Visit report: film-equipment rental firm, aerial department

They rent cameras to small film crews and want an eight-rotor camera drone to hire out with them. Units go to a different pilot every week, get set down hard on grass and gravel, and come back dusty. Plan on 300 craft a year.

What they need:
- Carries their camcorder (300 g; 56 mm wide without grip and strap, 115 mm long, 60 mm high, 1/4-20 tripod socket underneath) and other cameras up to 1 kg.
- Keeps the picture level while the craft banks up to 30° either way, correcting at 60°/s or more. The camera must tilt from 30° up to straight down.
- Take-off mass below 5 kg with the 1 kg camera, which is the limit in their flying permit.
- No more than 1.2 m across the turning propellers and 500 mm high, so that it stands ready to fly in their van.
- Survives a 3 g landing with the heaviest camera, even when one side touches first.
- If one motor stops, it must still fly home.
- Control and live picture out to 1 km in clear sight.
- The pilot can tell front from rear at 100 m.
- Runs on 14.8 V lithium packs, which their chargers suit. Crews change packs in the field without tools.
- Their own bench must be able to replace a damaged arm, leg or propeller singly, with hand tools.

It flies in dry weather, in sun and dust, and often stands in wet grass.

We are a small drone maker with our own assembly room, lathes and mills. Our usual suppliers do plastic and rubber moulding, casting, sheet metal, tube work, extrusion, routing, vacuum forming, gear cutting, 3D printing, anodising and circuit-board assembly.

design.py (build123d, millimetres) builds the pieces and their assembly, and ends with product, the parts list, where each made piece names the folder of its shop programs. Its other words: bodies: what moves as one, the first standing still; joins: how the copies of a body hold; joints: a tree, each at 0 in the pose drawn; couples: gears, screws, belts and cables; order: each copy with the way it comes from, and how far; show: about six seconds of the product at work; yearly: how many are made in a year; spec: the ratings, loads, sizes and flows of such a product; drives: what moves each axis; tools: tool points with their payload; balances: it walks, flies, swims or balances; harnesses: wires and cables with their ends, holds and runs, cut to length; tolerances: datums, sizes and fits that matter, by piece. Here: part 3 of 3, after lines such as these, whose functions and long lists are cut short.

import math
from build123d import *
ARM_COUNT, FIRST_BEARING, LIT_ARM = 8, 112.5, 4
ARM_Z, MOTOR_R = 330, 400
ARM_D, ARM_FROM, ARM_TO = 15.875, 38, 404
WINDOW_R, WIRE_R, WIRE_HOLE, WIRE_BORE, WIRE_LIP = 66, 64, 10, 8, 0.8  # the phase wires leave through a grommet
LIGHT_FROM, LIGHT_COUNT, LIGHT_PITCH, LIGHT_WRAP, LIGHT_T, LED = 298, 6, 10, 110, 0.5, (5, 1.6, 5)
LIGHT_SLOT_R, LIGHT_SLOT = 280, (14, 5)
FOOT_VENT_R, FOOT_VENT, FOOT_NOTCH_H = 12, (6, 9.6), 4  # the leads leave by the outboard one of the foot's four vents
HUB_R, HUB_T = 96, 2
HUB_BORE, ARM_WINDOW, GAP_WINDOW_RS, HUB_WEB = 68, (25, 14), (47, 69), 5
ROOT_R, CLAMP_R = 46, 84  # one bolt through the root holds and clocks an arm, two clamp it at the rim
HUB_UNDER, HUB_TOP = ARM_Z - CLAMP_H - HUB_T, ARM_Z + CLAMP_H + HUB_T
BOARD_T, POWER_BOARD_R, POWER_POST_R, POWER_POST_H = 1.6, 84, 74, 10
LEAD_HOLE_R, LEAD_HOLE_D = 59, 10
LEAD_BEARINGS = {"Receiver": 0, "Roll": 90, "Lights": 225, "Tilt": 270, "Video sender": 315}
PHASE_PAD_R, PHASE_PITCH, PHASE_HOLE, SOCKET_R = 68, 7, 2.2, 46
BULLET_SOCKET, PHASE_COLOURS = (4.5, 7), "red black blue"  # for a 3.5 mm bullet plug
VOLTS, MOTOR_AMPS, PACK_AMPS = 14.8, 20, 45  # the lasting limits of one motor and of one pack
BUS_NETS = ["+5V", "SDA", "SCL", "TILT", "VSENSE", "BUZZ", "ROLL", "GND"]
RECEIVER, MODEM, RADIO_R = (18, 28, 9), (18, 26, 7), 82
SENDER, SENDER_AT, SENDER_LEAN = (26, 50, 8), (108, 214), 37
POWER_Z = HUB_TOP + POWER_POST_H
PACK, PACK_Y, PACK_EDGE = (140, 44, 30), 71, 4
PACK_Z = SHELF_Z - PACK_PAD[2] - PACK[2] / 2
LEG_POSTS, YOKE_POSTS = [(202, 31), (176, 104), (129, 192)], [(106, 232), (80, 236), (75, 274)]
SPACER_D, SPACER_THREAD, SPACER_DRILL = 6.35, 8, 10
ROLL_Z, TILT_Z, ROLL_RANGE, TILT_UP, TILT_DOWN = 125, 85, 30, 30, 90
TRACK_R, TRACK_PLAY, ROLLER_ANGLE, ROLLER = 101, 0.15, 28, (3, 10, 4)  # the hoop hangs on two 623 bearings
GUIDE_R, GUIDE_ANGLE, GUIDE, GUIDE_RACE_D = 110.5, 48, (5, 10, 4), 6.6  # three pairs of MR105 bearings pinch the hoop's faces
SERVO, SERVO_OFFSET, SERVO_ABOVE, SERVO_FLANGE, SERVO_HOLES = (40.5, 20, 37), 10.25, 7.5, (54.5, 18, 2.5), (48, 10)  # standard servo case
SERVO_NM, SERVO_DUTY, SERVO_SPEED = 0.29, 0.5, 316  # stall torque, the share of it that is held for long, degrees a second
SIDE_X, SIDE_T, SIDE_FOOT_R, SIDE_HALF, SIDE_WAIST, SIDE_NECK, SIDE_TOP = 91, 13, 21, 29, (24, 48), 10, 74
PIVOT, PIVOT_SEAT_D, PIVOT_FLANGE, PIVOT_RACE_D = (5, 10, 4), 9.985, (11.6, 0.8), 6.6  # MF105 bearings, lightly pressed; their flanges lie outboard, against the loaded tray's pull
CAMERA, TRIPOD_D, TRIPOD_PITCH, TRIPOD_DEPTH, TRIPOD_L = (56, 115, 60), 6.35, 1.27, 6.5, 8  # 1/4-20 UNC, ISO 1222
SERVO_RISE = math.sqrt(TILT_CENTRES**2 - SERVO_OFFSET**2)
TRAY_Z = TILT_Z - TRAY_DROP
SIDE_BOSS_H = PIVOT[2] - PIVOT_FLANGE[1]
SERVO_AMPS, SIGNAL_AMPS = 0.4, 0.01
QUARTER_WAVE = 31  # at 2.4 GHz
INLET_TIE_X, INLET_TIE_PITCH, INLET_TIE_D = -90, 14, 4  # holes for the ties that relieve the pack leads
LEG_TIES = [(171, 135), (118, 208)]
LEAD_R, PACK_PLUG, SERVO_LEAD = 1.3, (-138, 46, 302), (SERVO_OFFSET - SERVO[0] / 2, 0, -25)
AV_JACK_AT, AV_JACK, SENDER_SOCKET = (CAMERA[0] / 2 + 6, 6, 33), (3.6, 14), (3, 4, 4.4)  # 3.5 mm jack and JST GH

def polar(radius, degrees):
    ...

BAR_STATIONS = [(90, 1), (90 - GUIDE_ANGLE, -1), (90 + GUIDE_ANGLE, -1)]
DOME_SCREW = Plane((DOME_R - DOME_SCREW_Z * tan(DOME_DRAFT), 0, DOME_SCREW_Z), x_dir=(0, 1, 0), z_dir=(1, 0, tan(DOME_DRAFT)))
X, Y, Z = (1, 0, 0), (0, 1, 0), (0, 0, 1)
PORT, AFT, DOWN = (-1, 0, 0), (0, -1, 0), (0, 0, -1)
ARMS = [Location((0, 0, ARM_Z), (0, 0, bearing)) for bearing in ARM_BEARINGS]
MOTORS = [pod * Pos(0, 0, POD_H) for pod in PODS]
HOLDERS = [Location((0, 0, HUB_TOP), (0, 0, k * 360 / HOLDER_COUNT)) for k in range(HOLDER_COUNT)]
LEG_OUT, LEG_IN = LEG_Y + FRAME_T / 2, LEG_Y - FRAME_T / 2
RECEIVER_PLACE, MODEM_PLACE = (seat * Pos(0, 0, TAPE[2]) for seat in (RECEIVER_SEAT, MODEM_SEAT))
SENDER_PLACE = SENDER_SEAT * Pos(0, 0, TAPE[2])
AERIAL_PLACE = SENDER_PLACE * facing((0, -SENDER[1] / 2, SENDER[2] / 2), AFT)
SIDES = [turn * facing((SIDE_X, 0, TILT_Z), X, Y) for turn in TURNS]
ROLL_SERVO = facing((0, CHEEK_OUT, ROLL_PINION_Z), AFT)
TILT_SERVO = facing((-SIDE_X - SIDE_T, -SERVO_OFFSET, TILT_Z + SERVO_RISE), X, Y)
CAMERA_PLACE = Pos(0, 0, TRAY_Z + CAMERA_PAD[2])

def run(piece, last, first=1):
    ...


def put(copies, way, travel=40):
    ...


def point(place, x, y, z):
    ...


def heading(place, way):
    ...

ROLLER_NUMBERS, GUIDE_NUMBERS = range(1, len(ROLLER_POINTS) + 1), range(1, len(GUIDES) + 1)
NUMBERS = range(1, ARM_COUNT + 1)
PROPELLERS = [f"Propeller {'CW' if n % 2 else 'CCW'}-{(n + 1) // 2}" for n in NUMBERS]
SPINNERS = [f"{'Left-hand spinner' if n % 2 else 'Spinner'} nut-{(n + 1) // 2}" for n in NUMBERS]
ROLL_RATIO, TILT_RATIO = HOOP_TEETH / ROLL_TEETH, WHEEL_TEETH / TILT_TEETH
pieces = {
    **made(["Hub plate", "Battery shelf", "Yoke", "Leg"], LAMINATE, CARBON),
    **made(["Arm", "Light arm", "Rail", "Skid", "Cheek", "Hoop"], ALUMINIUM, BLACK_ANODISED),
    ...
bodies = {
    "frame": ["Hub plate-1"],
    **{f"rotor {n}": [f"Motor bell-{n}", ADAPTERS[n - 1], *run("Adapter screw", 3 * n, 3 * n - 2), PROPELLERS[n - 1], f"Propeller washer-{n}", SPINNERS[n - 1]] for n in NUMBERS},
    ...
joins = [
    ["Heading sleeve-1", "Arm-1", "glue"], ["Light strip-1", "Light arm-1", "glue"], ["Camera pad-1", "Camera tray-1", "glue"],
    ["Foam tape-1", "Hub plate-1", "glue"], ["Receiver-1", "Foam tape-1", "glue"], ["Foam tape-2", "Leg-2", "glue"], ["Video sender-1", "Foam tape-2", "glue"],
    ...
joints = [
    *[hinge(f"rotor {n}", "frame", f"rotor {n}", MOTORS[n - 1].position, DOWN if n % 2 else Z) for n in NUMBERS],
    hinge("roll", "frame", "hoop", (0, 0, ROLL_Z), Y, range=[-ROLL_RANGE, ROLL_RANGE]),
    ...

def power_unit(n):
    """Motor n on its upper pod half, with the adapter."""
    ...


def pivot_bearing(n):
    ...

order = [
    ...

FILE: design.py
    put(run("Rail clamp", 4), DOWN), put(["@undercarriage"], DOWN), put(run("Rail clamp", 8, 5), DOWN), put(run("Battery shelf", 2), DOWN),
    put(run("Rail bolt", 8), DOWN),
    put(["Heading sleeve-1"], heading(ARMS[0], X), 220), put(["Light strip-1"], heading(ARMS[LIT_ARM], AFT)),
    *[step for n in NUMBERS for step in (power_unit(n), put([f"@power unit {n}"], Z))],
    put(run("Pod half", 16, 9), DOWN), put(run("Pod bolt", 16), Z, 70), put(run("Pod nut", 16), DOWN),
    {"group": "cradle", "steps": [
        {"put": ["Camera tray-1"]}, put(["Camera pad-1"], Z), put(["Trunnion-1"], X), put(run("Trunnion screw", 2), PORT), put(["Tilt wheel-1"], PORT), put(run("Trunnion screw", 4, 3), X),
        {"group": "starboard side", "steps": [{"put": ["Side member-1"]}, put(pivot_bearing(1), X)]},
        put(["@starboard side"], X), {"put": ["Pivot clip-1"], "path": [[0, -8, 0], [40, 0, 0]]},
        {"group": "port side", "steps": [
            {"put": ["Side member-2"]}, put(pivot_bearing(2), PORT), put(["Servo case-2", "Servo horn-2"], PORT), put(run("Servo screw", 4), PORT),
            put(["Tilt pinion-1"], X), put(run("Pinion screw", 4, 3), X)]},
        put(["@port side"], PORT), {"put": ["Pivot clip-2"], "path": [[0, 8, 0], [-40, 0, 0]]}]},
    put(["@cradle"], DOWN), put(run("Hoop bolt", 2), AFT), put(run("Hoop nut", 2), Y), put(run("Hoop bolt", 4, 3), Y), put(run("Hoop nut", 4, 3), AFT),
    put(["Foam tape-2"], AFT), put(["Video sender-1"], AFT), put(["Video aerial-1"], heading(AERIAL_PLACE, Z), 10),
    {"group": "power board", "steps": [{"put": ["Power board-1"]}, put(run("Damper", 4), Z), put(run("Damper nut", 4), DOWN)]},
    put(["@power board"], Z), put(run("Board screw", 8), Z),
    put(["Flight board-1"], Z), put(run("Stack post", 4), Z), put(["Navigation board-1"], Z), put(run("Stack post", 8, 5), Z),
    put(["Satellite board-1"], Z), put(run("Board screw", 12, 9), Z),
    put(["Camcorder-1"], Z), put(["Camera screw-1"], DOWN),
    put(["Dome-1"], Z, 100), *[put([f"Dome screw-{n}"], heading(at * Location(DOME_SCREW), Z), 20) for n, at in enumerate(HOLDERS, 1)],
    put(PROPELLERS, Z), put(run("Propeller washer", 8), Z), put(SPINNERS, Z),
    put(run("Battery pad", 2), DOWN), put(["Battery-1"], Y, 60), put(["Battery-2"], AFT, 60), {"put": run("Battery strap", 4), "in_place": "wound"},
]


# Rails: VBAT, 14.8 V from two 4S packs side by side, about 45 A in a hover; their XT90 plugs are the main switch.
#   Each controller has its own 40 A fuse, shunt and thermistor: it holds its motor to 20 A (25 A for seconds), and shuts the bridge on a blocked
#   rotor or a hot MOSFET; a shorted bridge blows its own fuse, and seven rotors fly on. The flight board adds up the eight currents, holds them to
#   90 A (45 A a pack; 180 A for ten seconds), reads VSENSE and sounds the buzzer on a low pack. The packs have no cut-off, which would drop the craft.
#   +5V, +5V_ROLL and +5V_TILT, 1 A each, from three converters on the power board; +3V3, 0.6 A, from each stack board's regulator.
#   LIGHTS and VIDEO_SUPPLY are VBAT behind 1 A fuses.
# Motor n: controller n of the power board, by "Motor n". Servos: the flight board's pulses, by "Bus", "Roll servo" and "Tilt servo".
# Gyroscopes, accelerometers and barometer lie on the flight board, the compass on the navigation board ("Navigation link"),
#   and the satellite receiver on its own board ("Satellite link"). The pilot's orders, and the motor stop, come by "Receiver".
# Waypoints, settings and logs pass between the ground station and the navigation board by "Data link", and on to the flight board by "Navigation link".
def end(on, by, place, at, out, row, **more):
    return {"on": on, "by": by, "at": point(place, *at), "out": heading(place, out), "row": heading(place, row), **more}


def socket(board, ref, **more):
    return {"board": f"{board} board-1", "ref": ref, **more}


def wires(nets, colours, size, amps, first="a", second="b"):
    return [[net, f"{first}.{pin}", f"{second}.{pin}", f"{size} silicone {colour}", load] for pin, (net, colour, load) in enumerate(zip(nets, colours.split(), amps), 1)]


def leg_tie(copy, side, at):
    """A tie round a rear leg; the lead runs up its inner face."""
    return {"tie": copy, "at": [side * at[0], LEAD_R - LEG_IN, at[1]], "along": [-side, 0, 2]}


def through_hub(bearing, top):
    """Up through both plates and the power board, and over toward the socket."""
    return [[*polar(r, bearing), z] for r, z in ((LEAD_HOLE_R, HUB_UNDER), (LEAD_HOLE_R, POWER_Z), (LEAD_HOLE_R, top - 6), ((LEAD_HOLE_R + SOCKET_R) / 2, top))]


def motor_harness(n):
    """Along the arm, out by the grommet, round the power board's rim and down into the three sockets of Jn."""
    way = [(MOTOR_R, 0), (CLAMP_R, -3), (WIRE_R, 7), (78, 17), (POWER_BOARD_R + 5, 27), (POWER_BOARD_R, 47), (76, 53)]
    return {"name": f"Motor {n}", "after": f"@power unit {n}",
            "ends": {"a": end(f"Motor base-{n}", "lead", MOTORS[n - 1], (FOOT_VENT_R + 1.5, 0, FOOT_NOTCH_H), DOWN, Y, pitch=3),
                     "b": end("Power board-1", "bullet", ARMS[n - 1], (PHASE_PAD_R, 0, POWER_Z + BOARD_T + BULLET_SOCKET[1] - ARM_Z), Z, AFT, pitch=PHASE_PITCH,
                              after="@power board", keyed="the wires' colours are printed beside the sockets")},
            "runs": [["a", 465, *[point(ARMS[n - 1], r, 0, z) for r, z in way], "b"]],
            "wires": wires([f"M{n}_{phase}" for phase in "ABC"], PHASE_COLOURS, "AWG16", [MOTOR_AMPS] * 3)}


def pack_harnesses(n, side):
    plug, way = [PACK_PLUG[0], side * PACK_PLUG[1], PACK_PLUG[2]], Vector(0, -side * 3, 4).normalized()
    cores = wires(["VBAT", "GND"], "red black", "AWG10", [PACK_AMPS] * 2)
    return [
        {"name": f"Inlet {n}", "after": "Power board-1",
         "ends": {"a": {"by": "XT90", "at": plug, "out": list(way), "row": list(X), "mates": f"Pack {n}.b", "after": f"Battery-{n}"},
                  "b": socket("Power", f"J{8 + n}", out=list(DOWN))},
         "holds": {"relief": {"tie": "Hub plate-1", "at": [INLET_TIE_X, side * INLET_TIE_PITCH / 2, HUB_UNDER + HUB_T + 5], "along": list(X), "after": "@power board"}},
         "runs": [["a", 65, "relief", 50, "b"]], "wires": cores},
        {"name": f"Pack {n}", "after": f"Battery-{n}",
         "ends": {"a": end(f"Battery-{n}", "lead", Pos(0, side * PACK_Y, PACK_Z), (-PACK[0] / 2, 0, 0), PORT, Z, pitch=5),
                  "b": {"by": "XT90", "at": plug, "out": list(-way), "row": list(X), "mates": f"Inlet {n}.a"}},
         "runs": [["a", 82, "b"]], "wires": cores}]


def board_link(name, first, second, length, nets, colours, supply):
    return {"name": name, "after": second["board"], "ends": {"a": first, "b": second}, "runs": [["a", length, "b"]],
            "wires": wires(nets, colours, "AWG28", [supply if net in ("+5V", "GND") else SIGNAL_AMPS for net in nets])}


def servo_harness(n, name, place, side, after, holds, via):
    holds = {**holds, "hub": {"tie": "Hub plate-1", "at": [0, side * (HUB_BORE / 2 + 5), HUB_UNDER - LEAD_R], "along": list(X)}}
    via = ["a", *via, "hub", 130, [12, side * 50, HUB_UNDER - 8], *through_hub(LEAD_BEARINGS[name], 386), "b"]
    return {"name": f"{name} servo", "after": after, "holds": holds, "runs": [{"via": via, "cover": "twisted"}],
            "ends": {"a": end(f"Servo case-{n}", "lead", place, SERVO_LEAD, PORT, Y),
                     "b": socket("Power", f"J{11 + n}", after="@power board", keyed="each lead comes up beside its own header")},
            "wires": wires([name.upper(), f"+5V_{name.upper()}", "GND"], "grey brown black", "AWG26", [SIGNAL_AMPS, SERVO_AMPS, SERVO_AMPS])}


harnesses = [
    *[motor_harness(n) for n in NUMBERS], *pack_harnesses(1, 1), *pack_harnesses(2, -1),
    board_link("Bus", socket("Power", "J11"), socket("Flight", "J1"), 35, BUS_NETS, "red white yellow green blue violet orange black", 0.4),
    board_link("Navigation link", socket("Flight", "J2"), socket("Navigation", "J1"), 35, ["+5V", "TO_NAV", "FROM_NAV", "GND"], "red white yellow black", 0.2),
    board_link("Satellite link", socket("Navigation", "J2"), socket("Satellite", "J1"), 35, ["+5V", "TO_GPS", "FROM_GPS", "GND"], "red green blue black", 0.05),
    {"name": "Receiver", "after": "Receiver-1",
     "ends": {"a": end("Receiver-1", "lead", RECEIVER_PLACE, (-RECEIVER[0] / 2, 0, RECEIVER[2] / 2), PORT, Y), "b": socket("Flight", "J3", after="Flight board-1")},
     "runs": [["a", 80, [LEAD_HOLE_R, 0, HUB_TOP], [LEAD_HOLE_R, 0, POWER_Z], "b"]],
     "wires": wires(["PPM", "+5V", "GND"], "white red black", "AWG28", [SIGNAL_AMPS, 0.06, 0.06])},
    {"name": "Data link", "after": "Data modem-1",
     "ends": {"a": end("Data modem-1", "lead", MODEM_PLACE, (-MODEM[0] / 2, 0, MODEM[2] / 2), PORT, Y), "b": socket("Navigation", "J3", after="Navigation board-1")},
     "runs": [["a", 130, [-2, LEAD_HOLE_R, HUB_TOP], [-2, LEAD_HOLE_R, POWER_Z], [-38, 30, 380], "b"]],
     "wires": wires(["+5V", "TO_MODEM", "FROM_MODEM", "GND"], "red green blue black", "AWG28", [0.1, SIGNAL_AMPS, SIGNAL_AMPS, 0.1])},

    {"name": "Receiver aerial", "after": "Receiver-1",
     "ends": {"a": end("Receiver-1", "lead", RECEIVER_PLACE, (RECEIVER[0] / 2, 0, RECEIVER[2] / 2), X, Y),
              "b": {"by": "open", "at": point(RECEIVER_PLACE, RECEIVER[0] / 2 + QUARTER_WAVE, 0, RECEIVER[2] / 2), "out": list(PORT)}},
     "runs": [["a", QUARTER_WAVE, "b"]], "wires": wires(["AERIAL"], "black", "AWG26", [SIGNAL_AMPS])},
    {"name": "Lights", "after": "Light strip-1",
     "ends": {"a": end("Light strip-1", "solder", ARMS[LIT_ARM], (LIGHT_FROM, -ARM_D / 2 - 2 * LIGHT_T, 0), PORT, Z, pitch=2),
              "b": socket("Power", "J15", after="@power board", keyed="each lead comes up beside its own socket")},
     "runs": [{"cover": "sleeve", "via": [
         "a", 380, *[point(ARMS[LIT_ARM], *at) for at in ((LIGHT_SLOT_R, -7, 0), (LIGHT_SLOT_R - 20, -5, 0), (WIRE_R, -5, -1), (ARM_FROM, -4.5, 0), (24, -8, 8))],
         [-16, -34, HUB_TOP + 4], *through_hub(LEAD_BEARINGS["Lights"], 372)[1:], "b"]}],
     "wires": wires(["LIGHTS", "GND"], "red black", "AWG26", [0.06] * 2)},
    servo_harness(1, "Roll", ROLL_SERVO, 1, "Rail bolt-8", {}, [62, [-22, 37, 296]]),
    servo_harness(2, "Tilt", TILT_SERVO, -1, "Hoop nut-4", {
        "case": {"tie": "Servo case-2", "at": point(TILT_SERVO, SERVO_OFFSET, -SERVO[1] / 2 - LEAD_R, -22), "along": list(PORT)},
        "leg": leg_tie("Leg-3", -1, LEG_TIES[0]), "thigh": leg_tie("Leg-3", -1, LEG_TIES[1]),
        "hip": {"tie": "Yoke spacer-6", "at": [-YOKE_POSTS[2][0], 0, YOKE_POSTS[2][1] + SPACER_D / 2 + LEAD_R], "along": list(AFT)}},
        [55, [-122, -25, 116], [-112, -20, 107], [-112, -6, 108], "case", 180, [-152, -8, 70], [-188, -20, 88], "leg",
         96, [-136, -28, 194], "thigh", 105, [-112, -16, 236], [-100, 8, 256], [-84, 12, 272], "hip", 105, [-60, -22, 286], [-28, -24, 306]]),
    {"name": "Sender supply", "after": "@power board",
     "ends": {"a": end("Video sender-1", "lead", SENDER_PLACE, (0, SENDER[1] / 2, SENDER[2] / 2), Y, X), "b": socket("Power", "J14")},
     "holds": {"leg": {"by": "tape", "on": "Leg-2", "at": [74, -LEG_OUT - LEAD_R, 258], "along": heading(SENDER_PLACE, Y)}},
     "runs": [{"via": ["a", 33, "leg", 150, [46, -40, 295], *through_hub(LEAD_BEARINGS["Video sender"], 372), "b"], "cover": "twisted"}],
     "wires": wires(["VIDEO_SUPPLY", "GND"], "red black", "AWG26", [0.17] * 2)},
    {"name": "Video", "after": "Camera screw-1",
     "ends": {"a": end("Camcorder-1", "jack", CAMERA_PLACE, AV_JACK_AT, X, Y),
              "b": end("Video sender-1", "JST GH 2", SENDER_PLACE, (SENDER[0] / 2, 0, SENDER[2] / 2), X, Y)},
     "holds": {"side": {"tie": "Side member-1", "at": point(SIDES[0], SIDE_HALF + LEAD_R, SERVO_RISE, SIDE_T / 2), "along": list(DOWN)}, "leg": leg_tie("Leg-2", 1, LEG_TIES[0])},
     "runs": [{"via": ["a", 100, [70, 10, 105], [86, 28, 138], "side", 205, [110, 26, 84], [150, 4, 60], [184, -16, 76], [184, -27, 108], "leg", 114, [144, -28, 192], [130, -29, 226], "b"],
               "cover": "twisted"}],
     "wires": wires(["VIDEO", "VIDEO_RETURN"], "brown black", "AWG28", [SIGNAL_AMPS] * 2)},
]


def flying(turns, **cradle):
    return {"move": {**{f"rotor {n}": 360 * turns for n in NUMBERS}, **cradle}, "seconds": 1.5, "steady": True}


product = {
    "name": "Eight-rotor camera drone",
    "yearly": 300,
    "pieces": pieces,
    "bodies": bodies,
    "joins": joins,
    "joints": joints,
    "couples": [
        {"follows": "roll pinion", "drive": "roll", "ratio": -ROLL_RATIO, "between": ["Roll pinion-1", "Hoop-1"]},
        {"follows": "tilt pinion", "drive": "tilt", "ratio": -TILT_RATIO, "between": ["Tilt pinion-1", "Tilt wheel-1"]},
        *[{"follows": f"roller {n}", "drive": "roll", "ratio": 2 * TRACK_R / ROLLER[1] + 1, "between": [f"Roller outer ring-{n}", "Hoop-1"], "friction": True} for n in ROLLER_NUMBERS],
        *[{"follows": f"guide {n}", "drive": "roll", "ratio": sense * 2 * GUIDE_R / GUIDE[1], "between": [f"Guide outer ring-{n}", "Hoop-1"], "friction": True}
          for n, sense in enumerate((side * way for _, way in BAR_STATIONS for side in (1, -1)), 1)],
    ],
    "drives": [  # speeds are without load; at 25 A a propeller turns about 8500 rpm
        *[{"joint": f"rotor {n}", "by": [f"Motor stator-{n}", f"Motor bell-{n}"], "rated": 0.25, "peak": 0.31, "speed": 68400, "brake": False} for n in NUMBERS],
        *[{"joint": joint, "by": [f"Servo case-{n}", f"Servo horn-{n}"], "rated": SERVO_DUTY * SERVO_NM * ratio, "peak": SERVO_NM * ratio, "speed": SERVO_SPEED / ratio, "brake": False}
          for n, joint, ratio in ((1, "roll", ROLL_RATIO), (2, "tilt", TILT_RATIO))],
    ],
    "tools": [{"on": "Camera tray-1", "at": point(CAMERA_PLACE, 0, 0, CAMERA[2] / 2), "payload_kg": 0.7}],
    "balances": True,
    "tolerances": {"Side member": {"features": [{"at": [0, 0, SIDE_BOSS_H / 2], "d": PIVOT_SEAT_D, "size": "H6"}]}},
    "harnesses": harnesses,
    "order": order,
    "show": [flying(3, roll=ROLL_RANGE, tilt=-TILT_UP), flying(6, roll=-ROLL_RANGE, tilt=45), flying(9, roll=0, tilt=TILT_DOWN), flying(12, roll=0, tilt=0)],
    "spec": {"grams": 3400,
             "volts": VOLTS,
             "loads": [{"on": "Motor base-1", "newtons": 17, "way": list(Z), "at": point(MOTORS[0], 0, 0, 0)},  # full thrust
                       {"on": "Camera tray-1", "newtons": 30, "way": list(DOWN), "at": [0, 0, TRAY_Z]}]},  # 1 kg at 3 g
}
